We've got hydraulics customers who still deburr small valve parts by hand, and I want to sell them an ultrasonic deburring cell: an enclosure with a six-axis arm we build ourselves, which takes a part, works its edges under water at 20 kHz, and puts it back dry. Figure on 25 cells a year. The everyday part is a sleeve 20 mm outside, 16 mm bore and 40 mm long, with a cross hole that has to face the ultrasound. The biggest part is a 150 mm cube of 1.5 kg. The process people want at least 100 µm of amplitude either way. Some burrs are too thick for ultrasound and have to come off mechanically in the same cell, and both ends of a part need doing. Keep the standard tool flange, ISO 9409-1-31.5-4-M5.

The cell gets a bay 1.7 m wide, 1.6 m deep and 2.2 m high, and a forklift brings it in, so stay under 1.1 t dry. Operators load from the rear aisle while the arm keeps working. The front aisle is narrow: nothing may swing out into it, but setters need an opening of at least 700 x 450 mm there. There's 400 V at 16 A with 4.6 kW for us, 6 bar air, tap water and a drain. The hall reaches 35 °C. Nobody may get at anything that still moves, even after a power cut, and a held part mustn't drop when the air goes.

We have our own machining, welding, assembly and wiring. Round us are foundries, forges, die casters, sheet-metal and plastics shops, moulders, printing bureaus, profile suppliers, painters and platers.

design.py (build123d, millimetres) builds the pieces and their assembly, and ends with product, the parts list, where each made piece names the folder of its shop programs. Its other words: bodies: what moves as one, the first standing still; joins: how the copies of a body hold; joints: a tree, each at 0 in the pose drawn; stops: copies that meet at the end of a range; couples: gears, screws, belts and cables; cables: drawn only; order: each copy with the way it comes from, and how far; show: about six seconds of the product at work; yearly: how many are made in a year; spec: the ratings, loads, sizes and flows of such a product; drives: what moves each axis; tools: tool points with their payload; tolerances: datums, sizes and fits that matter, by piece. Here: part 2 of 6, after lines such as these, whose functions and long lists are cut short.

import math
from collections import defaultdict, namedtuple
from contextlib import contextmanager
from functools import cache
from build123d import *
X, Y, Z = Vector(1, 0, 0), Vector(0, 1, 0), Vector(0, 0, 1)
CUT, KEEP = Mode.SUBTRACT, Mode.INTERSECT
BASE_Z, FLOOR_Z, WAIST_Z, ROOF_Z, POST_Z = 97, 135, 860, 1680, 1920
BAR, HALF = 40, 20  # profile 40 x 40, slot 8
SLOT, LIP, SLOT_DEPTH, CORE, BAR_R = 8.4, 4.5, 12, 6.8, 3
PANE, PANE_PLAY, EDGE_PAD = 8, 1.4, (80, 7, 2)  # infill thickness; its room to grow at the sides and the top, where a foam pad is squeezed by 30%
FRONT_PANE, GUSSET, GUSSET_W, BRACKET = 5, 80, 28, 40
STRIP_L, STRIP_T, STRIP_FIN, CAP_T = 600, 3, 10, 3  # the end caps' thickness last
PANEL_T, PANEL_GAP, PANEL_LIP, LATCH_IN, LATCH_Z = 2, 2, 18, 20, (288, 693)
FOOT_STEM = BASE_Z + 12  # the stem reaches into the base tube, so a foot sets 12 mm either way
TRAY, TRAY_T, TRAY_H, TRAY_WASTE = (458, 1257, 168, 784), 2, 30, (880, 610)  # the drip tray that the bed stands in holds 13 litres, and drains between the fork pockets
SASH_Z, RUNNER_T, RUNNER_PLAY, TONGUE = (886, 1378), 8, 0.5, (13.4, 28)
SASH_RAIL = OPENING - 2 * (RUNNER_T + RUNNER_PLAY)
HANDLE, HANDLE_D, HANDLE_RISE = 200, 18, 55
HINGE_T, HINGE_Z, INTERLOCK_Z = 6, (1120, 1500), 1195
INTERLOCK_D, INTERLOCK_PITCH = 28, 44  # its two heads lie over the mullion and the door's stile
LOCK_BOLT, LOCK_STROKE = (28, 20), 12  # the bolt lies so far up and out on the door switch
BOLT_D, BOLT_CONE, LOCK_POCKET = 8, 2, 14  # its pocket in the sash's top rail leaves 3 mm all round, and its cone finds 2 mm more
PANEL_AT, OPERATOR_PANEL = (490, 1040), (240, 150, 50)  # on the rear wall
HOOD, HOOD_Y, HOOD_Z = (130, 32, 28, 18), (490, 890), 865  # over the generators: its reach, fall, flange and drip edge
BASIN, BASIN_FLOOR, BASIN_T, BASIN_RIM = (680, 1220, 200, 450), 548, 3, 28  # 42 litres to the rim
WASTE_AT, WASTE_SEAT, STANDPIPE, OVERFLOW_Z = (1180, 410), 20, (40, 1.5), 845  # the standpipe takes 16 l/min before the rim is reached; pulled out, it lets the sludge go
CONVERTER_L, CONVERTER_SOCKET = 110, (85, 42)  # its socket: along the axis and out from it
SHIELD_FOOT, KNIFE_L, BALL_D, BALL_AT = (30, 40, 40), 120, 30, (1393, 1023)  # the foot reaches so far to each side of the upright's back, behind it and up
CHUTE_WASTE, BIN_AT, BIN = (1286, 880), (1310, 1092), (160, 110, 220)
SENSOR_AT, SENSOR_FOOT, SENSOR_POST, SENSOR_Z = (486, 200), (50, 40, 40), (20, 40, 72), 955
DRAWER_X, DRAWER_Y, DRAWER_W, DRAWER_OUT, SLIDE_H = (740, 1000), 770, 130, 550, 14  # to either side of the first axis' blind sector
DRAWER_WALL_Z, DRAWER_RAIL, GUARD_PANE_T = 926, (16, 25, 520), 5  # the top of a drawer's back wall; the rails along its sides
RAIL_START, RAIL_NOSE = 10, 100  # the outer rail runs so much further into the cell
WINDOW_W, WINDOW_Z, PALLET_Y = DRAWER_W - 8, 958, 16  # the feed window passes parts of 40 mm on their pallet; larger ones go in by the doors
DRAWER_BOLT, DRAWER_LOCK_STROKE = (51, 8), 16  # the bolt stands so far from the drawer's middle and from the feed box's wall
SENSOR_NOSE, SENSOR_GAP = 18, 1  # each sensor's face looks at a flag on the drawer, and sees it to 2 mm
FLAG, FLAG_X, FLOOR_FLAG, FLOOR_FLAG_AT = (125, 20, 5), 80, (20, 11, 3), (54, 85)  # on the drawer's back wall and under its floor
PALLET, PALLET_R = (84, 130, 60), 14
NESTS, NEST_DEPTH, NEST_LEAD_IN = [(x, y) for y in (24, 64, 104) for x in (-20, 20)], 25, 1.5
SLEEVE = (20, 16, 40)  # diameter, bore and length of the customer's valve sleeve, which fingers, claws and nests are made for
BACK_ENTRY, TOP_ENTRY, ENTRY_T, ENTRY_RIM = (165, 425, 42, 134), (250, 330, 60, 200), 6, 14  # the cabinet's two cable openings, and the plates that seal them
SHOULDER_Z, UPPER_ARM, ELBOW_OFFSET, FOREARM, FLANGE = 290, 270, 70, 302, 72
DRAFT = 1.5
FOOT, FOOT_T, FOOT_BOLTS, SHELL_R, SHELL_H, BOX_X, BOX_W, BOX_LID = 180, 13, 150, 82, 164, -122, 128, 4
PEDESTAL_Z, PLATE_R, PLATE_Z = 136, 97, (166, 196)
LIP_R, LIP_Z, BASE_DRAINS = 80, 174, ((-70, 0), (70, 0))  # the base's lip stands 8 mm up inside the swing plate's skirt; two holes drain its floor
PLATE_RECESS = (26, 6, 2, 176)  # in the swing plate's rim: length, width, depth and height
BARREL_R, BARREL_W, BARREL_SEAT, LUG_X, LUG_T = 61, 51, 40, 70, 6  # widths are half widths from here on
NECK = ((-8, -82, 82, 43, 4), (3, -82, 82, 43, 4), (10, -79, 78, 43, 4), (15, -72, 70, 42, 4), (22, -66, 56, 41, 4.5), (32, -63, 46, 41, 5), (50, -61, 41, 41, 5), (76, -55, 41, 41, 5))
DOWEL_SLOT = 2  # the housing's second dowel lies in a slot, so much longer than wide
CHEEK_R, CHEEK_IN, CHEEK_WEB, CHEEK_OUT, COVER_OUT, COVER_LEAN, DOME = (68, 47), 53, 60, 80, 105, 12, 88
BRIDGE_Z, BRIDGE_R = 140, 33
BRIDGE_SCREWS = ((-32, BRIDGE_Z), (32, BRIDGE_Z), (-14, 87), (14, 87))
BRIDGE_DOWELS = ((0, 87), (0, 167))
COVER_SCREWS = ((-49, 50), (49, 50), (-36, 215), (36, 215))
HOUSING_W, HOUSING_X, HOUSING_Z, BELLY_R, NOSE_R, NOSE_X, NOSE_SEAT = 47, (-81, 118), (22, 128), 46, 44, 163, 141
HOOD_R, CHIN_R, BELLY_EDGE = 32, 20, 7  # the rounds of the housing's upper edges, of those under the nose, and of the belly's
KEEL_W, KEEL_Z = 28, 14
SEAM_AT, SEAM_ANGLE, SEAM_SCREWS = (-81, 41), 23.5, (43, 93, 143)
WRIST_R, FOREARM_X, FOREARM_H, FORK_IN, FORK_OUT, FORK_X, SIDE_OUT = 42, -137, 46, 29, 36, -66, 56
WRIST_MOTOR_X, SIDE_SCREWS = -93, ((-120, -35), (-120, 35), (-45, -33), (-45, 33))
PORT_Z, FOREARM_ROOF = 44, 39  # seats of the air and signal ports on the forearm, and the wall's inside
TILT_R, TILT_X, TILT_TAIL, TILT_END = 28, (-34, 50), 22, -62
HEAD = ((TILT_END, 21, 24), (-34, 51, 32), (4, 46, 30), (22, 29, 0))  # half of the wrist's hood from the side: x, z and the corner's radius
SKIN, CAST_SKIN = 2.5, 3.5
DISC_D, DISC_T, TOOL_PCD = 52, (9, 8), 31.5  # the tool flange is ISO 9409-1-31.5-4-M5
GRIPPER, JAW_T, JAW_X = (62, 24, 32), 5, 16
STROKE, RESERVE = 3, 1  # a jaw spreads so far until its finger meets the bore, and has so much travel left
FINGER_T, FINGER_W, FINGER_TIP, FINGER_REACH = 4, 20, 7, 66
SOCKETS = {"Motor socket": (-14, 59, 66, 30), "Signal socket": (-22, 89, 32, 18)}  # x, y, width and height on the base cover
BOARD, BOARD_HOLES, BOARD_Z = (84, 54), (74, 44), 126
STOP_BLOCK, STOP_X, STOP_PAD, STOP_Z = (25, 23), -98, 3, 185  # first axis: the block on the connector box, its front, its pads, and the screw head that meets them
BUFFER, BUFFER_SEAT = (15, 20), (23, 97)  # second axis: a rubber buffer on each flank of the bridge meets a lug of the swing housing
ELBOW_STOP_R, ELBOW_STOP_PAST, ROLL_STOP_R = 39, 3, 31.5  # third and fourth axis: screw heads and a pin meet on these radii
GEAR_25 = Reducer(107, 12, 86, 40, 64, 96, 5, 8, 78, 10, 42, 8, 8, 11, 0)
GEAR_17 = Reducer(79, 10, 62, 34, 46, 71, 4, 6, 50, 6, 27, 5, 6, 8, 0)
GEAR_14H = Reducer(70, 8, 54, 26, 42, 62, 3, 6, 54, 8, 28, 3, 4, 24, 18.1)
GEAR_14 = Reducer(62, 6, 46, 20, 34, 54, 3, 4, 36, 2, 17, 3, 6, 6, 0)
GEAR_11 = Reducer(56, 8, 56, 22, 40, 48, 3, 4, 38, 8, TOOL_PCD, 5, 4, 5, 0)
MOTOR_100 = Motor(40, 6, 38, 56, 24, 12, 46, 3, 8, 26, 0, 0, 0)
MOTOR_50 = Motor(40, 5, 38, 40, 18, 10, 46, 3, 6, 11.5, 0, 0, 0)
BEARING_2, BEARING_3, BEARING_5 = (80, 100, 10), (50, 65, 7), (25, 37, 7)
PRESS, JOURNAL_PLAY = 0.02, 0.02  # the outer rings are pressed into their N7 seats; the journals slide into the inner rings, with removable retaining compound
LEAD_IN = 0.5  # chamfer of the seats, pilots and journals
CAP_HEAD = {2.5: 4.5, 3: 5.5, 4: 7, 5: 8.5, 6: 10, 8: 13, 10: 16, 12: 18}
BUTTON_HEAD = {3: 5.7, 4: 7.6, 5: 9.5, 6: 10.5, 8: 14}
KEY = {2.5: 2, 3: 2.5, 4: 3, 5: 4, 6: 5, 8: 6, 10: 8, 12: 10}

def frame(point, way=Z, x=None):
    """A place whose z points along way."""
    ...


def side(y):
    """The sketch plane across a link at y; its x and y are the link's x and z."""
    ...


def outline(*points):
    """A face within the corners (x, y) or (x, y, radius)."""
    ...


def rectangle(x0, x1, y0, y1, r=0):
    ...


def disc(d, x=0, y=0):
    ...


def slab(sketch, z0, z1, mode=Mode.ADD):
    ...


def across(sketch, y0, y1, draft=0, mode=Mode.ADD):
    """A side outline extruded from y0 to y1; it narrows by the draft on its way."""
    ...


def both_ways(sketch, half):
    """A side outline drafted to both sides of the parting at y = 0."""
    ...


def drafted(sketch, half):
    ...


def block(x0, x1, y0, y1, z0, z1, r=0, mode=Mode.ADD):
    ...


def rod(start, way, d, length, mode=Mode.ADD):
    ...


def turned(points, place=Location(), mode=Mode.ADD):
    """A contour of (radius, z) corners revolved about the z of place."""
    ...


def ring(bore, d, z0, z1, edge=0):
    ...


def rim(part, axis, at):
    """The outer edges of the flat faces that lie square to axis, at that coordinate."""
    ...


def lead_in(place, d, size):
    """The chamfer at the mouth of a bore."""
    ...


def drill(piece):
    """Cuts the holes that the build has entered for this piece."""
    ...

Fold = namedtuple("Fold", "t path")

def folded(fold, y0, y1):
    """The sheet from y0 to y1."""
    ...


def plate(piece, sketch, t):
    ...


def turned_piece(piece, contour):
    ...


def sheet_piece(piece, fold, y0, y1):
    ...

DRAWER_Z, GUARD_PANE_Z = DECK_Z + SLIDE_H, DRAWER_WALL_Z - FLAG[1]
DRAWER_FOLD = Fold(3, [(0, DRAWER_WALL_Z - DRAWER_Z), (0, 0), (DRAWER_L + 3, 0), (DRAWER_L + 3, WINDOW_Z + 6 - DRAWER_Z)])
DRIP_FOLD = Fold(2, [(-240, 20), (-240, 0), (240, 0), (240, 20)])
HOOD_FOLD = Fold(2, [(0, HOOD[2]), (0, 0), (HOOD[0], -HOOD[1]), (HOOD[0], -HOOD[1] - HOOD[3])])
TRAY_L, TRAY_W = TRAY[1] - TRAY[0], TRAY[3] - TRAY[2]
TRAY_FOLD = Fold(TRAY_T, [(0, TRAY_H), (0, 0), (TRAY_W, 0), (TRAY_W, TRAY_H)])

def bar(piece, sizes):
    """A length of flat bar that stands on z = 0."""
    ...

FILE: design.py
def make_sensor_foot():
    return bar("Sensor foot", SENSOR_FOOT)


def make_sensor_post():
    return bar("Sensor post", SENSOR_POST)


def make_drawer_rail():
    return bar("Drawer rail", DRAWER_RAIL)


def make_long_drawer_rail():
    w, h, length = DRAWER_RAIL
    return bar("Long drawer rail", (w, h, length + RAIL_NOSE))


def make_drawer_guard():
    """A clear pane on the drawer's back wall, which shuts the top of the feed window."""
    return plate("Drawer guard", rectangle(2 - WINDOW_W / 2, WINDOW_W / 2 - 2, 0, WINDOW_Z - 2 - GUARD_PANE_Z, 4), GUARD_PANE_T)


def make_drawer():
    """Its front closes the feed window when it is in, and its back wall when it is out."""
    with BuildPart() as part:
        folded(DRAWER_FOLD, -DRAWER_W / 2, DRAWER_W / 2)
        for way in (-1, 1):
            block(-1, 12, way * (WINDOW_W / 2 - 3 - DRAWER_RAIL[0]), way * DRAWER_W, -1, 60, mode=CUT)
        drill("Drawer")
    return part.part


def flag(piece, length, width, t):
    return plate(piece, rectangle(-length / 2, length / 2, 0, width), t)


def make_drawer_flag():
    return flag("Drawer flag", *FLAG)


def make_floor_flag():
    return flag("Floor flag", *FLOOR_FLAG)


def make_generator_hood():
    """It hangs on the partition wall, passes under the deck's edge, and sheds what falls on it beyond the generators."""
    return sheet_piece("Generator hood", HOOD_FOLD, *HOOD_Y)


def make_drip_tray():
    return sheet_piece("Drip tray", TRAY_FOLD, -TRAY_L, 0)


def make_tray_end():
    return plate("Tray end", rectangle(0, TRAY_W, 0, TRAY_H, 2), TRAY_T)


def make_drip_cover():
    """It leads what drips through the deck past the arm controller."""
    return sheet_piece("Drip cover", DRIP_FOLD, -175, 180)


def make_standpipe():
    d, wall = STANDPIPE
    with BuildPart() as part:
        ring(d - 2 * wall, d, 0, OVERFLOW_Z - BASIN_FLOOR + BASIN_T + WASTE_SEAT)
    return part.part


def make_pallet():
    w, length, t = PALLET
    with BuildPart() as part:
        block(-w / 2, w / 2, 0, length, 0, t, PALLET_R)
        for x, y in NESTS:
            rod((x, y, t), -Z, SLEEVE[0] + 1, NEST_DEPTH, CUT)
            lead_in(Pos(x, y, t), SLEEVE[0] + 1, NEST_LEAD_IN)
        drill("Pallet")
    return part.part


# ================================================================ Arm: castings
# Each casting is a form less a room. The form takes the machining stock, and the room runs on into its core prints.
# Many of their inside corners are left sharp, where a foundry would round them
# BORES lists what is then milled and bored: centre of the mouth, outward way, diameter, depth, and whether it is a fit.

Bore = namedtuple("Bore", "at way d depth fit")
PILOT = 2  # depth of the recess that centres a reducer's output flange
J1_OUT = PEDESTAL_Z + GEAR_25.height
J2_OUT = -BARREL_SEAT - GEAR_25.height
J3_OUT = -CHEEK_WEB + GEAR_17.height - GEAR_17.flange
J4_OUT = NOSE_SEAT + GEAR_14H.height - FOREARM
J5_OUT = -FORK_OUT + GEAR_14.height - GEAR_14.flange
J3_WALL, J4_WALL, J5_WALL, PLATE_HUB = 6, 7, 5, 12  # under the output screws
STAND, PLATE_UNDER = PLATE_Z[1] - SHOULDER_Z, J1_OUT + 3
CABLE_X, CABLE_TUBE = -50, (18, 1, 124)
HOUSING_EARTH = (72, 0, 33)  # a pad on the floor of the elbow housing

BORES = {
    "Arm base": [Bore((0, 0, PEDESTAL_Z), Z, GEAR_25.spigot, 20, True)],
    "Swing plate": [Bore((0, 0, J1_OUT - PILOT), -Z, GEAR_25.out, PILOT, True), Bore((CABLE_X, 0, PLATE_Z[1]), Z, 28, 19, False)],
    "Swing housing": [Bore((0, -BARREL_W, 0), -Y, GEAR_25.d + 2, BARREL_W - BARREL_SEAT, False), Bore((0, -BARREL_SEAT, 0), -Y, GEAR_25.spigot, 17, True),
                      Bore((0, BARREL_W, 0), Y, BEARING_2[1] - PRESS, BEARING_2[2], True)],
    "Lower arm": [Bore((0, J2_OUT + PILOT + 2, 0), Y, GEAR_25.body + 4, 2, False), Bore((0, J2_OUT + PILOT, 0), Y, GEAR_25.out, PILOT, True),
                  Bore((0, -CHEEK_WEB - 2, UPPER_ARM), -Y, GEAR_17.d + 1, 2, False), Bore((0, -CHEEK_WEB, UPPER_ARM), -Y, GEAR_17.body, 7, True),
                  Bore((0, -CHEEK_WEB - 2, BRIDGE_Z), -Y, 58, 2, False), Bore((0, -CHEEK_WEB, BRIDGE_Z), -Y, MOTOR_100.d + 1, 7, False)],
    "Lower arm plate": [],
    "Lower arm cover": [],
    "Elbow housing": [Bore((0, -HOUSING_W, 0), -Y, GEAR_17.body + 2, HOUSING_W + J3_OUT - PILOT, False), Bore((0, J3_OUT - PILOT, 0), -Y, GEAR_17.out, PILOT, True),
                      Bore((0, HOUSING_W, 0), Y, BEARING_3[1] - PRESS, BEARING_3[2], True), Bore((0, J3_OUT + J3_WALL + 2, 0), Y, 40, 2, False),
                      Bore((NOSE_X, 0, ELBOW_OFFSET), X, GEAR_14H.d + 2, NOSE_X - NOSE_SEAT, False), Bore((NOSE_SEAT, 0, ELBOW_OFFSET), X, GEAR_14H.spigot, 14, True)],
    "Wrist body": [Bore((FOREARM_X, 0, 0), -X, GEAR_14H.out, PILOT, True), Bore((J4_OUT, 0, 0), -X, CABLE_TUBE[0] + 0.1, J4_WALL, False),
                   Bore((FORK_X, 0, 0), X, 38, 5, False), Bore((J4_OUT + J4_WALL + 2, 0, 0), X, 36, 2, False),
                   Bore((0, -FORK_OUT, 0), -Y, GEAR_14.body, FORK_OUT - FORK_IN, True), Bore((WRIST_MOTOR_X, -FORK_OUT, 0), -Y, MOTOR_50.d + 1, 7, False),
                   Bore((0, FORK_OUT, 0), Y, 30, FORK_OUT - FORK_IN, True)],
    "Tilt housing": [Bore((0, -TILT_R, 0), -Y, GEAR_14.body + 1, TILT_R + J5_OUT - PILOT, False), Bore((0, J5_OUT - PILOT, 0), -Y, GEAR_14.out, PILOT, True),
                     Bore((0, TILT_R, 0), Y, BEARING_5[1] - PRESS, BEARING_5[2], True), Bore((0, TILT_R - BEARING_5[2], 0), Y, 31, 6, False),
                     Bore((0, J5_OUT + J5_WALL + 2, 0), Y, 26, 2, False), Bore((TILT_X[1], 0, 0), X, GEAR_11.spigot, 16, True)],
}


def machined(piece):
    """Cuts a casting's bores and holes."""
    for bore in BORES[piece]:
        rod(Vector(bore.at) + bore.way * 0.5, -bore.way, bore.d, bore.depth + 0.5, CUT)
        if bore.fit:
            lead_in(frame(bore.at, bore.way), bore.d, LEAD_IN)
    drill(piece)


def casting(piece, form, room=None):
    with BuildPart() as part:
        add(form)
        if room:
            add(room, mode=CUT)
        machined(piece)
    return part.part


def base_form(stock=0):
    """Foot, round shell and the connector box at the rear."""
    with BuildPart() as part:
        both_ways(rectangle(-FOOT / 2 - 2, FOOT / 2 + 2, -4 - stock, FOOT_T + 4), FOOT / 2)
        both_ways(rectangle(BOX_X - 4 - stock, -40, -4 - stock, SHELL_H + 4 + stock), BOX_W / 2)
        rod((0, 0, 0), Z, 2 * SHELL_R, LIP_Z + 10)
        add(drafted(rectangle(-200, 200, -20, LIP_Z + 4 + stock), FOOT / 2), mode=KEEP)
        if not stock:
            block(BOX_X, FOOT, -FOOT, FOOT, 0, LIP_Z, mode=KEEP)
            slab(disc(2 * FOOT) - disc(2 * LIP_R), SHELL_H, LIP_Z, CUT)
    return part.part


def base_room(prints=0):
    """The ring in which the harness rolls, the motor's well inside the pedestal, and the connector box."""
    stock = 2 if prints else 0
    with BuildPart() as part:
        turned([(55, 10, 3), (SHELL_R - 6, 10, 3), (SHELL_R - 6, LIP_Z + prints + 1), (0, LIP_Z + prints + 1), (0, -prints - 1), (48, -prints - 1), (48, PEDESTAL_Z - 19, 3),
                (GEAR_25.spigot / 2 - 2, PEDESTAL_Z - 19), (GEAR_25.spigot / 2 - 2, PEDESTAL_Z + stock), (55, PEDESTAL_Z + stock)])
        across(rectangle(BOX_X - prints - 1, -60, 10, SHELL_H - 8, 3), -52, 52)
        rod((-40, 0, 59), -X, 26, 30)
    return part.part


def make_arm_base():
    return casting("Arm base", base_form(), base_room())


def swing_plate_form(stock=0):
    """A dished disc with a skirt over the base, scooped at both sides for the lower arm."""
    low, top = PLATE_Z
    with BuildPart() as part:
        turned([(0, J1_OUT - PILOT - stock), (35, J1_OUT - PILOT - stock), (36, PLATE_UNDER, 2), (PLATE_R - 9, PLATE_UNDER, 3), (PLATE_R - 8, low), (PLATE_R - 0.3, low), (PLATE_R, PLATE_UNDER),
                (PLATE_R - 1, top - 1, 4), (PLATE_R - 12, top - 1), (PLATE_R - 12.5, top + stock), (0, top + stock)])
        for way in (-1, 1):
            turned([(0, 44), (66, 44, 10), (76, 60), (78, PLATE_R + 5), (0, PLATE_R + 5)], frame((0, 0, top + 67), Y * way), CUT)
    return part.part


def make_swing_plate():
    length, w, depth, z = PLATE_RECESS
    with BuildPart() as part:
        add(swing_plate_form())
        across(rectangle(-length / 2, length / 2, z - w / 2, z + w / 2, w / 2 - 0.1), PLATE_R - depth, PLATE_R + 1, mode=CUT)
        machined("Swing plate")
    return part.part


def oval(z, back, front, half, power):
    """A section of the neck: fuller than an ellipse, and drafted to both sides of the parting at y = 0."""
    edges, lean = [], math.tan(math.radians(DRAFT)) * half
    for way in (1, -1):
        points = []
        for k in range(17):
            c, s = math.cos(k * math.pi / 16), math.sin(k * math.pi / 16)
            ray = (abs(c) ** power + abs(s) ** power) ** (-1 / power)
            points.append(Vector((back + front) / 2 + ((front - back) / 2 - lean * ray * s) * ray * c, way * half * ray * s, z))
        ends = [Vector(-lean, way * half, 0), Vector(-lean, -way * half, 0)]
        edges.append(Edge.make_spline(points, [end.normalized() * (half * math.pi / 16) for end in ends], parameters=list(range(17)), scale=False))
    return Wire(edges)


def eased(rows, count):
    """Rows at even steps, on curves that pass through the given ones and never overshoot them."""
    rates = [[(v - u) / (b[0] - a[0]) for u, v in zip(a, b)] for a, b in zip(rows, rows[1:])]
    slopes = [rates[0], *([2 * p * q / (p + q) if p * q > 0 else 0 for p, q in zip(a, b)] for a, b in zip(rates, rates[1:])), rates[-1]]
    for i in range(count):
        at = rows[0][0] + (rows[-1][0] - rows[0][0]) * i / (count - 1)
        k = max(n for n in range(len(rates)) if rows[n][0] <= at)
        h = rows[k + 1][0] - rows[k][0]
        t = (at - rows[k][0]) / h
        yield [(1 + 2 * t) * (1 - t) ** 2 * a + t * (1 - t) ** 2 * h * p + t * t * (3 - 2 * t) * b + t * t * (t - 1) * h * q for a, b, p, q in zip(rows[k], rows[k + 1], slopes[k], slopes[k + 1])]


@cache
def neck():
    return Solid.make_loft([oval(STAND + z, *sizes) for z, *sizes in eased(NECK, 22)])


def swing_housing_form(stock=0):
    """The shoulder's barrel on a waisted neck, whose foot flares over the sunken screws."""
    with BuildPart() as part:
        both_ways(disc(2 * BARREL_R + 2), BARREL_W + stock)
        add(neck())
        if stock:
            add(drafted(rectangle(-100, 100, STAND - 4, 100), BARREL_W + stock + 1), mode=KEEP)
        else:
            block(-100, 100, -100, 100, STAND, 100, mode=KEEP)
    return part.part


def swing_housing_room(prints=0):
    with BuildPart() as part:
        end = BARREL_W + prints + 1
        turned([(0, -end), (GEAR_25.spigot / 2 - 2, -end), (GEAR_25.spigot / 2 - 2, -BARREL_SEAT + 16), (BARREL_R - 6, -BARREL_SEAT + 16, 3), (BARREL_R - 6, BARREL_W - 14, 3),
                (BEARING_2[1] / 2 - 4, BARREL_W - 14), (BEARING_2[1] / 2 - 4, end), (0, end)], frame((0, 0, 0), Y))
        block(-56, 34, -24, 35, STAND - prints - 5, -36, 14)
    return part.part

def make_swing_housing():
    with BuildPart() as part:
        add(casting("Swing housing", swing_housing_form(), swing_housing_room()))
        with BuildSketch(Plane.XY.offset(STAND)):
            with Locations((-LUG_X, 0)):
                SlotCenterToCenter(DOWEL_SLOT, 6)
        extrude(amount=6, mode=CUT)
    return part.part


def cheek_outline(inset=0):
    """The lower arm from the side: a large round at the shoulder that sweeps into straight flanks and a small round at the elbow."""
    (big, small), sweep = CHEEK_R, 220
    centre = Vector(small + sweep, math.sqrt((big + sweep) ** 2 - (small + sweep) ** 2))
    x, y, _ = centre.normalized() * (big - inset)
    flank = small - inset
    with BuildSketch(mode=Mode.PRIVATE) as sketch:
        with BuildLine():
            ThreePointArc((-x, y), (0, inset - big), (x, y))
            RadiusArc((x, y), (flank, centre.Y), sweep + inset)
            Line((flank, centre.Y), (flank, UPPER_ARM))
            ThreePointArc((flank, UPPER_ARM), (0, UPPER_ARM + flank), (-flank, UPPER_ARM))
            Line((-flank, UPPER_ARM), (-flank, centre.Y))
            RadiusArc((-flank, centre.Y), (-x, y), sweep + inset)
        make_face()
    return sketch.sketch


def cheek(way, stock, floor):
    """A tray that opens outward, with a boss for each cover screw."""
    across(cheek_outline(-0.7), way * CHEEK_IN, way * (CHEEK_OUT + stock), DRAFT)
    across(cheek_outline(4.5), way * (CHEEK_OUT + 3), way * floor, DRAFT, CUT)
    for x, z in COVER_SCREWS:
        across((disc(14, x, z) + rectangle(x, 2 * x, z - 7, z + 7)) & cheek_outline(1.5), way * floor, way * (CHEEK_OUT + stock), DRAFT)


def bridge_outline():
    return disc(2 * BRIDGE_R + 3, 0, BRIDGE_Z) + outline((-24, 78, 7), (24, 78, 7), (26, BRIDGE_Z), (-26, BRIDGE_Z))


def lower_arm_form(stock=0):
    """The driven cheek, with a dome over the shoulder's reducer, and the bridge that holds the elbow's motor."""
    with BuildPart() as part:
        cheek(-1, stock, CHEEK_WEB + 1.5)
        across(cheek_outline(2) & (disc(2 * CHEEK_R[0] - 6) + rectangle(-60, 60, 0, 50)), -CHEEK_WEB, 1 - CHEEK_OUT, DRAFT)
        across(disc(108), -CHEEK_OUT + 1, -DOME - stock, 10)
        across(bridge_outline(), -CHEEK_IN, CHEEK_IN + stock, 1.1)
        for x, z in BRIDGE_SCREWS[:2]:
            across(disc(20, x, z), -CHEEK_IN, CHEEK_IN + stock, 1.1)
    return part.part


def lower_arm_room(prints=0):
    """The recess for the shoulder's reducer, and the bridge's hollow."""
    with BuildPart() as part:
        across(disc(GEAR_25.d + 5), -CHEEK_IN, -CHEEK_OUT + 7, DRAFT)
        across(disc(GEAR_25.d - 10), -CHEEK_IN, J2_OUT + PILOT + 1.5, DRAFT)
        across(disc(GEAR_25.d + 5), -CHEEK_IN, -CHEEK_IN + prints + 1, DRAFT)
        across(disc(50, 0, BRIDGE_Z) + rectangle(-17, 17, 95, BRIDGE_Z, 5) - disc(12, *BRIDGE_DOWELS[1]), -CHEEK_IN, CHEEK_IN + prints + 1)
        rod((0, -CHEEK_WEB - 2 - prints, BRIDGE_Z), Y, MOTOR_100.d - 4, 12 + prints)
    return part.part


def make_lower_arm():
    return casting("Lower arm", lower_arm_form(), lower_arm_room())


# Hollow journals on the lower arm plate: height along the arm, bearing, the y at which the bearing begins, and the clear bore
JOURNALS = ((0, BEARING_2, BARREL_W, 73), (UPPER_ARM, BEARING_3, HOUSING_W, 42))


def lower_arm_plate_form(stock=0):
    """The cheek on the cable side."""
    with BuildPart() as part:
        cheek(1, stock, CHEEK_WEB)
        for z, (bore, _, width), y, clear in JOURNALS:
            across(disc(bore + 4, 0, z), CHEEK_IN, y - width - stock if stock else y, DRAFT)
            r, end = (bore - JOURNAL_PLAY) / 2, CHEEK_IN - y + width
            turned([(0, 0), (r, 0), (r, end - LEAD_IN), (r - LEAD_IN, end), (0, end)], frame((0, CHEEK_IN, z), -Y))
        if stock:
            across(bridge_outline() + rectangle(-41, 41, BRIDGE_Z - 9, BRIDGE_Z + 9), CHEEK_IN, CHEEK_IN - stock, DRAFT)
        for z, clear in (*[(z, clear) for z, _, _, clear in JOURNALS], (BRIDGE_Z, 30)):
            for y in (CHEEK_WEB, CHEEK_IN - 20):
                across(disc(clear, 0, z), CHEEK_IN, y, -DRAFT, CUT)
    return part.part


def make_lower_arm_plate():
    return casting("Lower arm plate", lower_arm_plate_form())


NOSE_ROOT = 90  # where the nose grows out of the hood's round end
SEAM = Pos(SEAM_AT[0], 0, SEAM_AT[1]) * Rot(0, -SEAM_ANGLE, 0)  # its z = 0 is the joint between the elbow housing and its cover


def rounded_slab(edge, inset, r):
    """A side outline of the elbow housing, drafted to both sides, with its edges rounded."""
    with BuildPart(mode=Mode.PRIVATE) as part:
        both_ways(offset(edge, -inset, mode=Mode.PRIVATE) if inset else edge, HOUSING_W - inset)
        for y in (-1, 1):
            fillet(rim(part.part, Axis.Y, y * (HOUSING_W - inset)), r - inset)
    return part.part


@cache
def housing_skin(inset=0):
    """The elbow housing and its cover as one: an arched hood with round ends, over the belly at the elbow and a rounded chin under the nose."""
    (back, front), (low, top), belly = HOUSING_X, HOUSING_Z, BELLY_R
    hood = outline((back, -120, 40), (front, -120, 40), (front, top, 36), (back, top, 38))
    under = outline((back - 26, 200, 12), (back - 26, 60, 30), (-0.54 * belly, -belly, belly - 0.1), (belly, -belly, belly - 0.1), (belly, 200, 12))
    chin = outline((0, low, 24), (front + 60, low, 24), (front + 60, 200, 24), (0, 200, 24))
    return (rounded_slab(under, inset, BELLY_EDGE) + rounded_slab(chin, inset, CHIN_R)) & rounded_slab(hood, inset, HOOD_R)


def over_seam(low, high=200):
    return SEAM * Solid.make_box(400, 200, high - low, Plane((-100, -100, low)))


def elbow_housing_form(stock=0):
    with BuildPart() as part:
        add(housing_skin())
        add(drafted(Pos(*SEAM_AT) * Rot(0, 0, SEAM_ANGLE) * rectangle(-100, 300, -200, 0), HOUSING_W + 1), mode=KEEP)
        rod((NOSE_ROOT, 0, ELBOW_OFFSET), X, 2 * NOSE_R, NOSE_X - NOSE_ROOT + 2 * stock)
        both_ways(disc(14, HOUSING_X[1] + 15, ELBOW_OFFSET + NOSE_R - 1), 6)  # the boss on the nose
        both_ways(outline((64, HOUSING_Z[0] + 2), (68, KEEL_Z, 4), (HOUSING_X[1] - 5, KEEL_Z, 20), (NOSE_SEAT + 5, ELBOW_OFFSET - NOSE_R + 4)), KEEL_W / 2)  # the keel under it
        if stock:
            add(drafted(rectangle(-200, NOSE_X + stock + 1, -200, 200), HOUSING_W + 1), mode=KEEP)
    return part.part


def elbow_housing_room(prints=0):
    with BuildPart() as part:
        add(housing_skin(5))
        across(disc(GEAR_17.body + 12), -HOUSING_W, J3_OUT + J3_WALL + 1.5, mode=CUT)
        across(disc(BEARING_3[1] + 12) + disc(14, 0, ELBOW_STOP_R), HOUSING_W - BEARING_3[2] - 4, HOUSING_W, mode=CUT)
        rod(Vector(HOUSING_EARTH) + Z * 0.5, -Z, 12, 8, CUT)
        rod((0, 0, 0), Y, BEARING_3[1] - 6, HOUSING_W + prints + 1)
        rod((NOSE_ROOT - 4, 0, ELBOW_OFFSET), X, 2 * NOSE_R - 14, NOSE_SEAT - 13 - NOSE_ROOT + 4)
        rod((HOUSING_X[1], 0, ELBOW_OFFSET), X, GEAR_14H.spigot - 4, NOSE_X - HOUSING_X[1] + prints + 1)
    return part.part


def make_elbow_housing():
    return casting("Elbow housing", elbow_housing_form(), elbow_housing_room())


def wrist_outline(inset=0, back=FOREARM_X):
    """The forearm from the side: it tapers to the round of the wrist."""
    r, h = WRIST_R - inset, FOREARM_H - inset
    lean = math.asin((FOREARM_H - WRIST_R) / -FOREARM_X)
    x, z = r * math.sin(lean), r * math.cos(lean)
    with BuildSketch(mode=Mode.PRIVATE) as sketch:
        with BuildLine():
            ThreePointArc((x, -z), (r, 0), (x, z))
            Polyline((x, z), (back + inset, h), (back + inset, -h), (x, -z))
        make_face()
        fillet(sketch.vertices().group_by(Axis.X)[0], max(14 - inset, 2))
    return sketch.sketch


def wrist_body_form(stock=0):
    with BuildPart() as part:
        both_ways(wrist_outline(-1, FOREARM_X - 1.5), FORK_OUT + stock)
        if not stock:
            block(FOREARM_X, 100, -100, 100, -100, 100, mode=KEEP)
    return part.part


def wrist_body_room(prints=0):
    """The fork's gap, and the room for the wrist's motor, which opens on the cable side."""
    with BuildPart() as part:
        block(FORK_X, WRIST_R + prints + 5, -FORK_IN, FORK_IN, -FOREARM_H - prints - 5, FOREARM_H + prints + 5, 4)
        room = rectangle(J4_OUT + J4_WALL + 1.5, FORK_X - 4.5, -FOREARM_ROOF, FOREARM_ROOF, 3) - [rectangle(-135, x + 6, z - 6, z + 6) for x, z in SIDE_SCREWS[:2]]
        across(room, -FORK_IN, FORK_OUT + prints + 1)
    return part.part


def make_wrist_body():
    return casting("Wrist body", wrist_body_form(), wrist_body_room())


def tilt_form(stock=0):
    """A round hub between the fork's cheeks, a square tail, and a cone that flares to the tool's reducer."""
    back, front = TILT_X
    with BuildPart() as part:
        both_ways(disc(2 * TILT_R + 1), TILT_R + stock)
        both_ways(rectangle(back - 2.5, 30, -TILT_TAIL - 0.7, TILT_TAIL + 0.7), TILT_R + stock)
        turned([(0, 18), (TILT_TAIL, 18), (TILT_R - 0.1, front - 12), (TILT_R - 0.1, front + 2 * stock), (0, front + 2 * stock)], frame((0, 0, 0), X))
        if stock:
            add(drafted(rectangle(-100, front + stock + 0.5, -100, 100), TILT_R + stock), mode=KEEP)
        else:
            block(back, 100, -100, 100, -100, 100, mode=KEEP)
    return part.part


def tilt_room(prints=0):
    with BuildPart() as part:
        extrude(Plane.YZ.offset(TILT_X[0] - prints - 3) * rectangle(J5_OUT + J5_WALL + 1.5, 17, -17, 17, 3), 30 - TILT_X[0] + prints + 3, dir=X)
        rod((20, 0, 0), X, GEAR_11.spigot - 4, TILT_X[1] - 20 + prints + 1)
    return part.part


def make_tilt_housing():
    return casting("Tilt housing", tilt_form(), tilt_room())


# ================================================================ Arm: covers and small pieces

def crowned(edge, y0, y1, lean, r=8):
    """A cover's body: nearly upright at the rim, then sloping in to a flat crown."""
    with BuildPart() as part:
        loft([side(y0) * edge(0), side(y1 - 1.2 * lean) * edge(0.3), side(y1) * edge(lean)], ruled=True)
        fillet(rim(part.part, Axis.Y, y1), r)
        fillet([e for e in part.edges() if abs(e.bounding_box().min.Y - y1 + 1.2 * lean) < 1e-3 and e.bounding_box().size.Y < 1e-3], r)
    return part.part


def cover_form(edge, y0, y1, lean, screws, boss):
    """A crowned shell with a boss for each screw."""
    outer = crowned(edge, y0, y1, lean)
    with BuildPart() as part:
        add(outer)
        add(crowned(lambda inset: edge(inset + SKIN), y0 - 1, y1 - SKIN, lean - 1, 6), mode=CUT)
        for x, z in screws:
            add(Solid.make_cone(boss / 2, boss / 2 + 0.5, y1 - y0, Plane((x, y0, z), z_dir=Y)) & outer)
    return part.part


def lower_arm_cover_form(stock=0):
    with BuildPart() as part:
        add(crowned(cheek_outline, CHEEK_OUT, COVER_OUT, COVER_LEAN))
        if stock:
            across(cheek_outline(), CHEEK_OUT, CHEEK_OUT - stock)
    return part.part


def lower_arm_cover_room(stock=0, prints=0):
    """The cover's hollow; a boss for each screw grows out of its wall."""
    with BuildPart() as part:
        add(crowned(lambda inset: cheek_outline(inset + CAST_SKIN), CHEEK_OUT - stock - 1, COVER_OUT - CAST_SKIN, COVER_LEAN - 2, 5))
        for x, z in COVER_SCREWS:
            across(disc(13, x, z) + rectangle(x, 2 * x, z - 6.5, z + 6.5), CHEEK_OUT - stock - 2, COVER_OUT, -DRAFT, CUT)
        if prints:
            across(cheek_outline(2), CHEEK_OUT - stock, CHEEK_OUT - stock - prints, 5)
    return part.part


def make_lower_arm_cover():
    return casting("Lower arm cover", lower_arm_cover_form(), lower_arm_cover_room())


def make_wrist_cover():
    with BuildPart() as part:
        add(cover_form(lambda inset: wrist_outline(inset, FOREARM_X + 3), FORK_OUT, SIDE_OUT, 9, SIDE_SCREWS, 10))
        drill("Wrist cover")
    return part.part


def make_housing_cover():
    """The hood over the fourth axis' motor; a raised band laps over the housing along the seam, and widens to a pad at the back."""
    with BuildPart() as part:
        add(housing_skin(-3) & over_seam(-11, 3))
        across(rectangle(HOUSING_X[0] - 4.5, HOUSING_X[0] + 2, SEAM_AT[1] - 10, SEAM_AT[1] + 14, 2.5), -22, 22)
        block(NOSE_ROOT - 4, 200, -60, 60, 0, 200, mode=CUT)
        add(housing_skin(-0.3) & over_seam(-20, 0), mode=CUT)
        add(housing_skin() & over_seam(0))
        add(housing_skin(SKIN), mode=CUT)
        drill("Housing cover")
    return part.part


def head_outline(inset=0):
    """The wrist's hood from the side: a full, round head that runs out on the cone at both sides of the hub."""
    edge = outline(*HEAD, *[(x, -z, r) for x, z, r in HEAD[::-1]])
    return offset(edge, -inset, mode=Mode.PRIVATE) if inset else edge


def head_body(inset=0):
    with BuildPart(mode=Mode.PRIVATE) as part:
        across(head_outline(inset), inset - TILT_R, TILT_R - inset)
        for y in (inset - TILT_R, TILT_R - inset):
            fillet([edge for edge in rim(part.part, Axis.Y, y) if edge.center().X < HEAD[-1][0] - inset - 0.1], 8 - inset)
    return part.part


def make_tilt_cover():
    """It slides over the tilt housing's tail and hub, and is screwed to the tail's end."""
    hub = TILT_R + 0.8
    with BuildPart() as part:
        add(head_body())
        add(head_body(SKIN), mode=CUT)
        for way in (-1, 1):
            add(Solid.make_box(TILT_X[0] - TILT_END, 10, 12, Plane((TILT_END, way * 22.5 - 5, -6))) & head_body(1))
        across(disc(2 * hub) + rectangle(0, 40, -hub, hub) + rectangle(TILT_X[0], 0, -TILT_TAIL - 1, TILT_TAIL + 1), -TILT_R - 1, TILT_R + 1, mode=CUT)
        drill("Tilt cover")
    return part.part


STUB_END = TILT_R - BEARING_5[2] - FORK_OUT
STUB_R = (BEARING_5[0] - JOURNAL_PLAY) / 2
WRIST_STUB = [(9.5, STUB_END), (12, STUB_END), (STUB_R, STUB_END + 0.5), (STUB_R, TILT_R - FORK_OUT), (14, TILT_R - FORK_OUT), (14, -7), (14.99, -6.5), (14.99, 0), (22.5, 0), (22.5, 3), (10, 3), (9.5, 2.5)]
DISC_PILOT = 16  # the gripper disc is centred in the tool disc
TOOL_DISC = [(DISC_PILOT / 2, -3), (9.5, -3), (9.95, -2.5), (9.95, 0), (DISC_D / 2 - 0.5, 0), (DISC_D / 2, 0.5), (DISC_D / 2, DISC_T[0] - 0.5), (DISC_D / 2 - 0.5, DISC_T[0]),
             (DISC_PILOT / 2 + LEAD_IN, DISC_T[0]), (DISC_PILOT / 2, DISC_T[0] - LEAD_IN)]
GRIPPER_DISC = [(0, -3), (DISC_PILOT / 2 - 0.5, -3), (DISC_PILOT / 2 - 0.05, -2.5), (DISC_PILOT / 2 - 0.05, 0), (DISC_D / 2 - 0.5, 0), (DISC_D / 2, 0.5),
                (DISC_D / 2, DISC_T[1] - 0.5), (DISC_D / 2 - 0.5, DISC_T[1]), (0, DISC_T[1])]


def make_wrist_stub():
    return turned_piece("Wrist stub", WRIST_STUB)


def make_cable_tube():
    d, wall, length = CABLE_TUBE
    with BuildPart() as part:
        ring(d - 2 * wall, d, 0, length)
    return part.part


def make_tool_disc():
    return turned_piece("Tool disc", TOOL_DISC)


def make_gripper_disc():
    return turned_piece("Gripper disc", GRIPPER_DISC)


TIP_OUT = math.sqrt(SLEEVE[1] ** 2 - FINGER_TIP ** 2) / 2
CRANK = GRIPPER[0] / 2 + STROKE + JAW_T + FINGER_T - TIP_OUT
FINGER_FOLD = Fold(FINGER_T, [(-FINGER_W / 2, 0), (24, 0), (FINGER_REACH - 20, CRANK), (FINGER_REACH, CRANK)])


def make_finger():
    """A round-ended strap, cranked inward and narrowed to a tip that spreads in a bore."""
    w, tip = FINGER_W / 2, FINGER_TIP / 2
    (x0, _), (x1, z1) = FINGER_FOLD.path[1:3]
    run, slant = math.hypot(x1 - x0, z1), Pos(x0, 0, 0) * Rot(0, -math.degrees(math.atan2(z1, x1 - x0)), 0)
    with BuildPart() as part:
        folded(FINGER_FOLD, -w, w)
        slab(disc(FINGER_W) + rectangle(0, FINGER_REACH, -w, w), -1, 50, KEEP)
        for way in (-1, 1):
            taper = outline((8, way * w), (run - 8, way * tip), (run + 40, way * tip), (run + 40, way * (w + 1)), (8, way * (w + 1)))
            extrude(slant * Pos(0, 0, -30) * taper, 40, dir=Plane(slant).z_dir, mode=CUT)
        drill("Finger")
    return part.part


def make_base_cover():
    windows = [Pos(x, y) * rectangle(3.5 - w / 2, w / 2 - 3.5, 3.5 - h / 2, h / 2 - 3.5, 2) for x, y, w, h in SOCKETS.values()]
    return plate("Base cover", rectangle(-BOX_W / 2 + 1, BOX_W / 2 - 1, 2, SHELL_H - 2, 4) - windows, BOX_LID)


def make_stop_block():
    w, h = STOP_BLOCK
    with BuildPart() as part:
        block(-w / 2, w / 2, -w / 2, w / 2, 0, h)
        drill("Stop block")
    return part.part


def make_resolver_board():
    return plate("Resolver board", rectangle(-BOARD[0] / 2, BOARD[0] / 2, -BOARD[1] / 2, BOARD[1] / 2, 2), 1.6)


# ================================================================ Standard parts

def socket(af, z0, z1):
    with BuildSketch(mode=Mode.PRIVATE) as hexagon:
        RegularPolygon(af / 2, 6, major_radius=False)
    slab(hexagon.sketch, z0, z1, CUT)


def shank(d, length):
    return [(d / 2, 0), (d / 2, 0.1 * d - length), (0.4 * d, -length), (0, -length)]


def make_cap_screw(d, length):
    r = CAP_HEAD[d] / 2
    with BuildPart() as part:
        turned([(0, d), (r - 0.09 * d, d), (r, 0.9 * d), (r, 0), *shank(d, length)])
        socket(KEY[d], 0.45 * d, d)
    return part.part


def make_button_screw(d, length):
    r, h = BUTTON_HEAD[d] / 2, 0.55 * d
    with BuildPart() as part:
        turned([(0, h), (0.42 * r, h), (0.9 * r, 0.4 * h), (r, 0.15 * h), (r, 0), *shank(d, length)])
        socket(0.62 * d, 0.4 * h, h)
    return part.part


def make_countersunk_screw(d, length):
    with BuildPart() as part:
        turned([(0, 0), (1.12 * d, 0), (d / 2, -0.62 * d), *shank(d, length)[1:]])
        socket(0.62 * d, -0.35 * d, 0)
    return part.part


def make_pin(d, z0, z1):
    with BuildPart() as part:
        turned([(0, z0), (0.4 * d, z0), (d / 2, z0 + 0.1 * d), (d / 2, z1 - 0.1 * d), (0.4 * d, z1), (0, z1)])
    return part.part


def make_nut(d, af, height):
    with BuildPart() as part:
        with BuildSketch():
            RegularPolygon(af / 2, 6, major_radius=False)
            Circle(d / 2, mode=CUT)
        extrude(amount=height)
    return part.part


def make_ring(bore, d, height):
    with BuildPart() as part:
        ring(bore, d, 0, height)
    return part.part


def hammer_head(top):
    """It passes the slot lengthwise, and is then turned under the lips."""
    turned([(0, top), (3.9, top), (3.9, -LIP), (8.5, -LIP), (8.5, -7), (6.8, -8.5), (0, -8.5)])
    block(-3.9, 3.9, -9, 9, -9, 0, mode=KEEP)


def make_hammer_nut():
    with BuildPart() as part:
        hammer_head(-1.5)
        rod((0, 0, 0), -Z, 6, 9, CUT)
    return part.part


def bracket(piece, leg):
    with BuildPart() as part:
        slab(outline((0, 0), (leg, 0), (leg, 7), (7, leg), (0, leg)), -GUSSET_W / 2, GUSSET_W / 2)
        corner = [(7, 7)] if leg < GUSSET else [(7, 26), (26, 7)]
        slab(outline(*corner, (leg, 7), (leg, leg), (7, leg)), 3 - GUSSET_W / 2, GUSSET_W / 2 - 3, CUT)
        drill(piece)
    return part.part


def make_angle_bracket():
    return bracket("Angle bracket", BRACKET)


def make_gusset():
    return bracket("Gusset", GUSSET)


def make_gusset_cap():
    with BuildPart() as part:
        slab(outline((GUSSET, 7), (GUSSET + 2, 9), (9, GUSSET + 2), (7, GUSSET)), -GUSSET_W / 2, GUSSET_W / 2)
    return part.part


def make_end_cap():
    with BuildPart() as part:
        block(-HALF, HALF, -HALF, HALF, 0, CAP_T, BAR_R)
        rod((0, 0, 0), -Z, CORE + 0.05, 8)
    return part.part


def make_sash_seal():
    """Its foot slides into the slot under the sash."""
    gap = SASH_Z[0] - HALF - WAIST_Z
    with BuildPart() as part:
        slab(outline((-12, 0), (-4, 0), (-4, -LIP), (-7, -LIP), (-7, -7), (7, -7), (7, -LIP), (4, -LIP), (4, 0), (12, 0), (10, gap), (-10, gap)), 0, SASH_RAIL)
    return part.part


def make_glazing_gasket():
    with BuildPart() as part:
        slab(outline((0, 0), (6, 0), (6, 1.5), (1.5, 5), (0, 5)), 0, SASH_RAIL)
    return part.part


def make_latch_keeper():
    with BuildPart() as part:
        hammer_head(0)
        block(-15, 15, PANEL_T - HALF, HALF - PANEL_T, 0, 32, 2)
        drill("Latch keeper")
    return part.part


def latch(piece, wing):
    with BuildPart() as part:
        block(-17, 17, -24, 24, 0, 6, 3)
        if wing:
            across(outline((15, 1), (22, 1), (30, 5), (56, 5), (56, 9), (29, 9), (21, 6), (15, 6)), -24, 24)
        drill(piece)
    return part.part


def make_latch_plate():
    return latch("Latch plate", False)


def make_latch_grip():
    return latch("Latch grip", True)


def make_levelling_foot():
    with BuildPart() as part:
        turned([(0, 0), (40, 0), (40, 8), (14, 20), (14, 30), (8, 30), (8, FOOT_STEM), (0, FOOT_STEM)])
    return part.part


def make_bow_handle():
    x = HANDLE / 2
    with BuildPart() as part:
        with BuildLine() as bow:
            FilletPolyline((-x, 0, 13), (-x, HANDLE_RISE - 7, 42), (x, HANDLE_RISE - 7, 42), (x, 0, 13), radius=28)
        sweep(frame(bow.line @ 0, bow.line % 0) * disc(HANDLE_D), bow.line)
        for end in (-x, x):
            rod((end, 0, 0), Z, 24, 25)
        drill("Bow handle")
    return part.part


def hinge_leaf(piece, way, knuckles):
    with BuildPart() as part:
        block(way * (HINGE_T + 0.5), way * 40, -HINGE_T, 0, -30, 30)
        for z0, z1 in knuckles:
            rod((0, 0, z0), Z, 2 * HINGE_T, z1 - z0)
            block(0, way * 10, -HINGE_T, 0, z0, z1)
        rod((0, 0, -30), Z, 6 if way > 0 else 6.1, 60, Mode.ADD if way > 0 else CUT)
        drill(piece)
    return part.part


def make_hinge_post_leaf():
    return hinge_leaf("Hinge post leaf", 1, ((-30, -15), (15, 30)))


def make_hinge_door_leaf():
    return hinge_leaf("Hinge door leaf", -1, ((-15, 14.8),))


def screwed_in(d, length, contour):
    """A fitting: its thread points to -z, its body is the contour above z = 0."""
    with BuildPart() as part:
        turned([*contour, *shank(d, length)])
    return part.part


def make_rope_terminal():
    return screwed_in(6, 10, [(0, 24), (3, 24), (3, 6), (5, 6), (5, 0)])


def make_drawer_knob():
    return screwed_in(6, 8, [(0, 22), (11, 22), (13, 18), (13, 14), (6, 8), (6, 0)])


def make_air_fitting():
    return screwed_in(5, 4, [(0, 16), (4.5, 16), (4.5, 13), (5, 12), (5, 0)])


def make_bulkhead_union():
    """It takes a 4 mm tube at each end."""
    with BuildPart() as part:
        turned([(1.25, -3), (2.05, -3), (2.05, -16), (4.5, -16), (4.5, -10), (5, -10), (5, 0), (7, 0), (7, 4), (4.5, 4), (4.5, 14), (2.05, 14), (2.05, 1), (1.25, 1)])
    return part.part


def make_bulkhead_elbow():
    """Its thread passes the wall from inside; it takes a 4 mm tube at each end."""
    with BuildPart() as part:
        turned([(0, -11), (5, -11), (5, -3), (7, -3), (7, 0), (5, 0), (5, 11), (4.5, 11), (4.5, 21), (0, 21)])
        rod((0, 0, -7), X, 7.8, 13)
        for start, way, d, length in (((0, 0, -7), Z, 2.5, 28), ((0, 0, 9), Z, 4.1, 12), ((-1.5, 0, -7), X, 2.7, 15), ((3, 0, -7), X, 4.1, 10)):
            rod(start, way, d, length, CUT)
    return part.part


def make_rubber_buffer():
    d, h = BUFFER
    return screwed_in(5, 5, [(0, h), (d / 2, h, 1), (d / 2, 0)])


def make_user_socket():
    return screwed_in(10, 4, [(0, 16), (8, 16), (8, 3), (9, 3), (9, 0)])


def make_stop_button():
    return screwed_in(22, 40, [(0, 20), (16, 19), (20, 15), (20, 11), (11, 10), (11, 3), (24, 3), (24, 0)])


def make_main_switch():
    return screwed_in(22, 40, [(0, 18), (14, 18), (16, 6), (32, 6), (32, 0)])


def make_basin_probe():
    return screwed_in(12, 24, [(0, 30), (7, 30), (7, 8), (11, 8), (11, 0)])


def make_converter():
    """Its case turns on the stack, so that the socket in its side points down."""
    along, out = CONVERTER_SOCKET
    with BuildPart() as part:
        add(screwed_in(10, 12, [(0, CONVERTER_L), (25, CONVERTER_L, 3), (25, 18), (19, 12), (19, 0)]))
        rod((0, 0, along), X, 16, out)
    return part.part


def make_hose_nipple():
    with BuildPart() as part:
        turned([(4.5, -BASIN_T), (6.4, -BASIN_T), (6.4, 0), (10, 0), (10, 6), (6.5, 8), (6.5, 30), (4.5, 30)])
    return part.part


def make_waste():
    """It is welded in from below; its seat takes the standpipe, its tail a 25 mm hose."""
    seat = STANDPIPE[0] / 2 + 0.1
    with BuildPart() as part:
        turned([(seat, 2), (23, 2), (23, 0), (27, 0), (27, -4), (23, -4), (23, -24), (12.5, -30), (12.5, -55), (11, -55), (11, -28), (18, -WASTE_SEAT), (seat, -WASTE_SEAT)])
    return part.part


# ================================================================ Bought units of the cell

def unit(piece, *blocks, rounds=()):
    """A bought unit, by its outside: blocks (x0, x1, y0, y1, z0, z1, corner) and rounds (start, way, diameter, length)."""
    with BuildPart() as part:
        for sizes in blocks:
            block(*sizes)
        for sizes in rounds:
            rod(*sizes)
        drill(piece)
    return part.part


# Width, less 40 mm, and depth of the foot of each unit that stands on the floor plate, and where it stands
FLOOR_UNITS = {"Arm controller": ((450, 310), (945, 945)), "Pump": ((110, 200), (1335, 560)), "Filter": ((110, 110), (1335, 790)),
               "Heat exchanger": ((110, 90), (1355, 980)), "Air unit": ((160, 70), (250, 200)), "Valve block": ((110, 70), (520, 130)),
               "Water valves": ((110, 70), (1335, 250))}
CONTROLLER_H, PORT_HEIGHTS = 440, (100, 335)  # the heights of the filter's and the heat exchanger's ports


def floor_unit(piece, *blocks, rounds=()):
    w, d = (size / 2 for size in FLOOR_UNITS[piece][0])
    return unit(piece, (-w - 20, w + 20, -d, d, 0, 4, 4), *blocks, rounds=rounds)


def make_arm_controller():
    return floor_unit("Arm controller", *[(x - 20, x + 20, -155, 155, 4, 25, 0) for x in (-190, 190)], (-225, 225, -155, 155, 25, CONTROLLER_H, 5))


def make_pump():
    return floor_unit("Pump", (-40, 40, -60, 80, 4, 30, 0), rounds=[((0, -50, 75), Y, 110, 150), ((0, -100, 75), Y, 124, 50), ((0, -75, 120), Z, 20, 45), ((0, -125, 75), Y, 20, 30)])


def make_filter():
    """Its head hangs on a stand, with room under the bowl to unscrew it."""
    z = PORT_HEIGHTS[1]
    return floor_unit("Filter", (-25, 25, -55, -51, 4, z - 25, 0), (-55, 55, -55, 55, z - 25, z + 25, 20), rounds=[((0, 0, z - 25), -Z, 100, 250), ((0, -75, z), Y, 20, 150)])


def make_heat_exchanger():
    return floor_unit("Heat exchanger", (-20, 20, -20, 20, 4, 65, 0), (-40, 40, -35, 35, 65, 360, 14), rounds=[((x, -60, z), Y, 18, 30) for x in (-20, 20) for z in PORT_HEIGHTS])


def make_air_unit():
    return floor_unit("Air unit", (-75, 75, 25, 30, 4, 150, 0), (-75, 75, -25, 25, 110, 160, 4), rounds=[((0, 0, 30), Z, 42, 170), ((-50, 0, 160), Z, 30, 30), ((50, -45, 135), Y, 40, 25)])


def make_valve_block():
    return floor_unit("Valve block", (-50, 50, -30, 30, 4, 30, 2), *[(x, x + 16, -35, 35, 30, 62, 2) for x in range(-48, 40, 20)])


def make_water_valves():
    """The basin's water passes from its top, through a hand shut-off valve, to its back; tap water and the drain join in front, each through its solenoid valve."""
    return floor_unit("Water valves", (-50, 50, -25, 25, 4, 95, 4), *[(x - 15, x + 15, -18, 18, 95, 135, 3) for x in (-35, 35)], (-4, 4, -32, -29, 110, 165, 0),
                      rounds=[((0, 0, 95), Z, 20, 40), ((0, 0, 115), -Y, 8, 30), ((0, 25, 75), Y, 20, 25), *[((x, -25, 75), -Y, 16, 25) for x in (-35, 35)]])


def make_generator():
    """Its front carries two sockets and the screws of its case."""
    return unit("Generator", (-60, 60, -30, 15, 0, 3, 3), (-65, 65, -320, -25, 0, 80, 3), *[(34, 46, y - 13, y + 13, 80, 86, 2) for y in (-275, -215)],
                rounds=[((-52, y, 80), Z, 6, 1.5) for y in (-45, -170, -295)])


HOLDING_AT, HOLDING_PORTS = (675, 600), ((-9, 16), (9, 16))  # on the bed plate; y and z of the ports in each end


def make_holding_valve():
    """Each of the gripper's lines vents only while the other has pressure, so the grip lasts when the air is dumped."""
    return unit("Holding valve", (-15, 15, -28, 28, 0, 24, 2), rounds=[((-25, y, z), X, 9, 50) for y, z in HOLDING_PORTS])

# The turning unit's swivel lies level along its x, and turns the sleeve end over end
SWIVEL_Z, SWIVEL_NOSE, SEAT_X, CLAW_OPEN, CLAW_STROKE = 62, 31, 50, 12, 4


def make_turning_unit():
    """A round head on a waisted pedestal, over the two rack cylinders; two throttles on its top set the swivel's speed."""
    with BuildPart() as part:
        add(unit("Turning unit", (-45, 45, -40, 40, 0, 4, 8), (-25, 25, -30, 30, 4, 28, 10), rounds=[*[((x, -50, 18), Y, 12, 100) for x in (-12, 12)], *[((x, -38, 18), Y, 22, 76) for x in (-12, 12)]]))
        extrude(Plane.YZ.offset(-25) * (disc(54, 0, SWIVEL_Z) + outline((-20, 27), (20, 27), (15, 44), (-15, 44))), 20, dir=X)
        turned([(0, 0), (20, 0), (18, 5), (0, 5)], frame((-25, 0, SWIVEL_Z), -X))
        for y in (-12, 12):
            turned([(0, 0), (4, 0), (4, 10), (6, 10), (6, 19), (3, 21), (3, 25), (0, 25)], Pos(-15, y, SWIVEL_Z + 20))
        for x, d, length in ((-22, 20.1, 17), (-22, 26.1, 4.1)):
            rod((x, 0, SWIVEL_Z), X, d, length, CUT)
    return part.part


def claw_root(y0, y1, play=0, mode=Mode.ADD):
    block(21 - play, 27 + play, y0, y1, SWIVEL_Z - 8 - play, SWIVEL_Z + 8 + play, mode=mode)
    block(27, SWIVEL_NOSE, y0, y1, SWIVEL_Z - 5 - play, SWIVEL_Z + 5 + play, mode=mode)


def make_turning_head():
    with BuildPart() as part:
        for x, d, length in ((-21.95, 26, 4), (-21.95, 20, 18), (-4.9, 46, 7.9)):
            rod((x, 0, SWIVEL_Z), X, d, length)
        block(3, SWIVEL_NOSE, -22, 22, SWIVEL_Z - 14, SWIVEL_Z + 14, 2)
        for way in (-1, 1):
            claw_root(way * (CLAW_OPEN - CLAW_STROKE), way * (CLAW_OPEN + 8), 0.05, CUT)
    return part.part


def make_turning_claw():
    """Its hollow closes on the sleeve half a millimetre before the end of its stroke."""
    with BuildPart() as part:
        claw_root(CLAW_OPEN, CLAW_OPEN + 8)
        block(SWIVEL_NOSE, SEAT_X + 8, CLAW_OPEN, CLAW_OPEN + 8, SWIVEL_Z - 5, SWIVEL_Z + 5)
        rod((SEAT_X, CLAW_STROKE - 0.5, 0), Z, SLEEVE[0], 2 * SWIVEL_Z, CUT)
    return part.part


def make_laser_sensor():
    """Its threaded nose passes the post."""
    with BuildPart() as part:
        block(-15, 15, -48, 18, -18, 0, 5)
        turned([(0, 0), (11, 0), (11, 34), (8, 36), (8, 48), (6, 51), (0, 51)])
    return part.part


def make_air_nozzle():
    """It blows from the slit in its mounting face."""
    with BuildPart() as part:
        add(unit("Air nozzle", (-12, 12, 0, KNIFE_L, 0, 16, 1), rounds=[((0, KNIFE_L, 8), Y, 10, 12), *[((6, y, 16), Z, 6, 1.5) for y in (45, 95)]]))
        block(-0.5, 0.5, 10, KNIFE_L - 10, 0, 3, mode=CUT)
    return part.part


def make_ball_nozzle():
    """A ball on a short stem, which looks over the shield's rim and blows down the part; the ball's centre is at y = 0."""
    centre, aim = Vector(0, 0, 4), Vector(2, -1, -4).normalized()
    with BuildPart() as part:
        add(unit("Ball nozzle", (-8, 8, -52, -10, 0, 14, 2)))
        add(Solid.make_sphere(BALL_D / 2).moved(Pos(centre)))
        turned([(1.5, 10), (7, 10), (3, 24), (1.5, 24)], frame(centre, aim))
    return part.part


def make_door_switch():
    """A spring holds its bolt out, and a solenoid draws it back."""
    with BuildPart() as part:
        add(unit("Door switch", (-13, 26, -18, 38, 0, 14, 3), (-13, 26, 4, 38, 0, 28, 3), rounds=[((0, -40, 6), Y, 9, 24)]))
        rod((-13, *LOCK_BOLT), X, BOLT_D + 0.1, 25, CUT)
        rod((8, *LOCK_BOLT), X, 12.1, 4 + LOCK_STROKE, CUT)
    return part.part


def bolt_with_cone(place, length):
    """It stands up from its collar, which lies under z = 0 of place."""
    r = BOLT_D / 2
    with BuildPart() as part:
        turned([(0, -4), (6, -4), (6, 0), (r, 0), (r, length - BOLT_CONE), (r - BOLT_CONE, length), (0, length)], place)
    return part.part


def make_lock_bolt():
    return bolt_with_cone(frame((8, *LOCK_BOLT), -X), 21 + LOCK_STROKE)


BOLT_GUIDE = frame((0, -30, DRAWER_BOLT[1]), Y)  # where the bolt's collar stops in a drawer's or the rear door's lock, whose nose ends at y = 0
BOLT_LOCK_SCREWS = ((-13, -30), (13, -30), (0, -78))


def bolt_lock(piece):
    """A spring holds its bolt out, a solenoid draws it back, and two contacts tell that it is right out."""
    with BuildPart() as part:
        add(unit(piece, (-20, 20, -90, -17, 0, 30, 3), (-8, 8, -20, 0, 0, 2 * DRAWER_BOLT[1], 0)))
        rod(BOLT_GUIDE.position, Y, BOLT_D + 0.1, 31, CUT)
        rod(BOLT_GUIDE.position, -Y, 12.1, 4 + DRAWER_LOCK_STROKE, CUT)
    return part.part


def make_drawer_lock():
    return bolt_lock("Drawer lock")


def make_rear_door_lock():
    return bolt_lock("Rear door lock")


def make_rear_door_bolt():
    return bolt_with_cone(BOLT_GUIDE, 30 + DRAWER_LOCK_STROKE)


def make_drawer_bolt():
    return bolt_with_cone(BOLT_GUIDE, 30 + DRAWER_LOCK_STROKE)


def make_stop_box():
    return unit("Stop box", (-20, 20, -45, 45, 0, 28, 6))


def make_stop_knob():
    with BuildPart() as part:
        turned([(0, 46), (15, 45), (18, 41), (18, 37), (10, 36), (10, 28), (0, 28)])
    return part.part


def make_operator_panel():
    """A screen, on which doors and drawers are asked for; under it start, reset, the mode key and the socket for the teach pendant."""
    w, h, d = OPERATOR_PANEL
    return unit("Operator panel", (-w / 2, w / 2, -h / 2, h / 2, 0, d, 8), (-45, 105, -25, 65, d, d + 3, 3), rounds=[((x, -50, d), Z, 28, out) for x, out in ((-24, 8), (12, 8), (48, 14), (84, 18))])


def make_leak_sensor():
    return unit("Leak sensor", (-13, 13, -25, 25, 0, 12, 3))


def make_chip_bin():
    w, d, h = BIN
    with BuildPart() as part:
        block(-w / 2, w / 2, -d / 2, d / 2, 0, h, 12)
        block(2 - w / 2, w / 2 - 2, 2 - d / 2, d / 2 - 2, 2, h, 10, CUT)
    return part.part


def cable_entry(piece, opening):
    x0, x1, y0, y1 = opening
    return unit(piece, (x0 - ENTRY_RIM, x1 + ENTRY_RIM, y0 - ENTRY_RIM, y1 + ENTRY_RIM, 0, ENTRY_T, 6))


def make_back_cable_entry():
    return cable_entry("Back cable entry", BACK_ENTRY)


def make_top_cable_entry():
    return cable_entry("Top cable entry", TOP_ENTRY)


def make_edge_pad():
    length, w, t = EDGE_PAD
    return unit("Edge pad", (-w / 2, w / 2, -length / 2, length / 2, 0, t, 0))


def make_door_actuator():
    return unit("Door actuator", (-25, 25, -6.5, 6.5, 0, 14, 2))


def make_drawer_sensor():
    """Its sensing face is the end of its round nose."""
    return unit("Drawer sensor", (-13, 13, -15, 15, 0, 12, 3), rounds=[((0, 15, 6), Y, 10, SENSOR_NOSE - 15)])


def make_earth_lug():
    return unit("Earth lug", (-6, 6, -6, 12, 0, 1, 4), rounds=[((0, 8, 3), Y, 6, 12)])


def make_link_earth_lug():
    return unit("Link earth lug", (-4, 4, -4, 5, 0, 1, 3.9), (-1, 1, 4, 5, 0, 2, 0), rounds=[((0, 4, 3.2), Y, 4, 8)])


def make_stop_pad():
    return unit("Stop pad", (-STOP_BLOCK[0] / 2, STOP_BLOCK[0] / 2, -6, 6, 0, STOP_PAD, 0))


ARMATURE_T = 5


def make_armature():
    return unit("Armature", rounds=[((0, 0, 0), Z, INTERLOCK_D, ARMATURE_T)])


def make_interlock():
    """Two round heads on a slim bridge: the first is screwed to the mullion, the second holds the door's armature."""
    return unit("Interlock", (0, INTERLOCK_PITCH, -4, 4, ARMATURE_T, 12, 0), rounds=[((0, 0, 0), Z, INTERLOCK_D, 24), ((INTERLOCK_PITCH, 0, ARMATURE_T), Z, INTERLOCK_D, 24 - ARMATURE_T)])
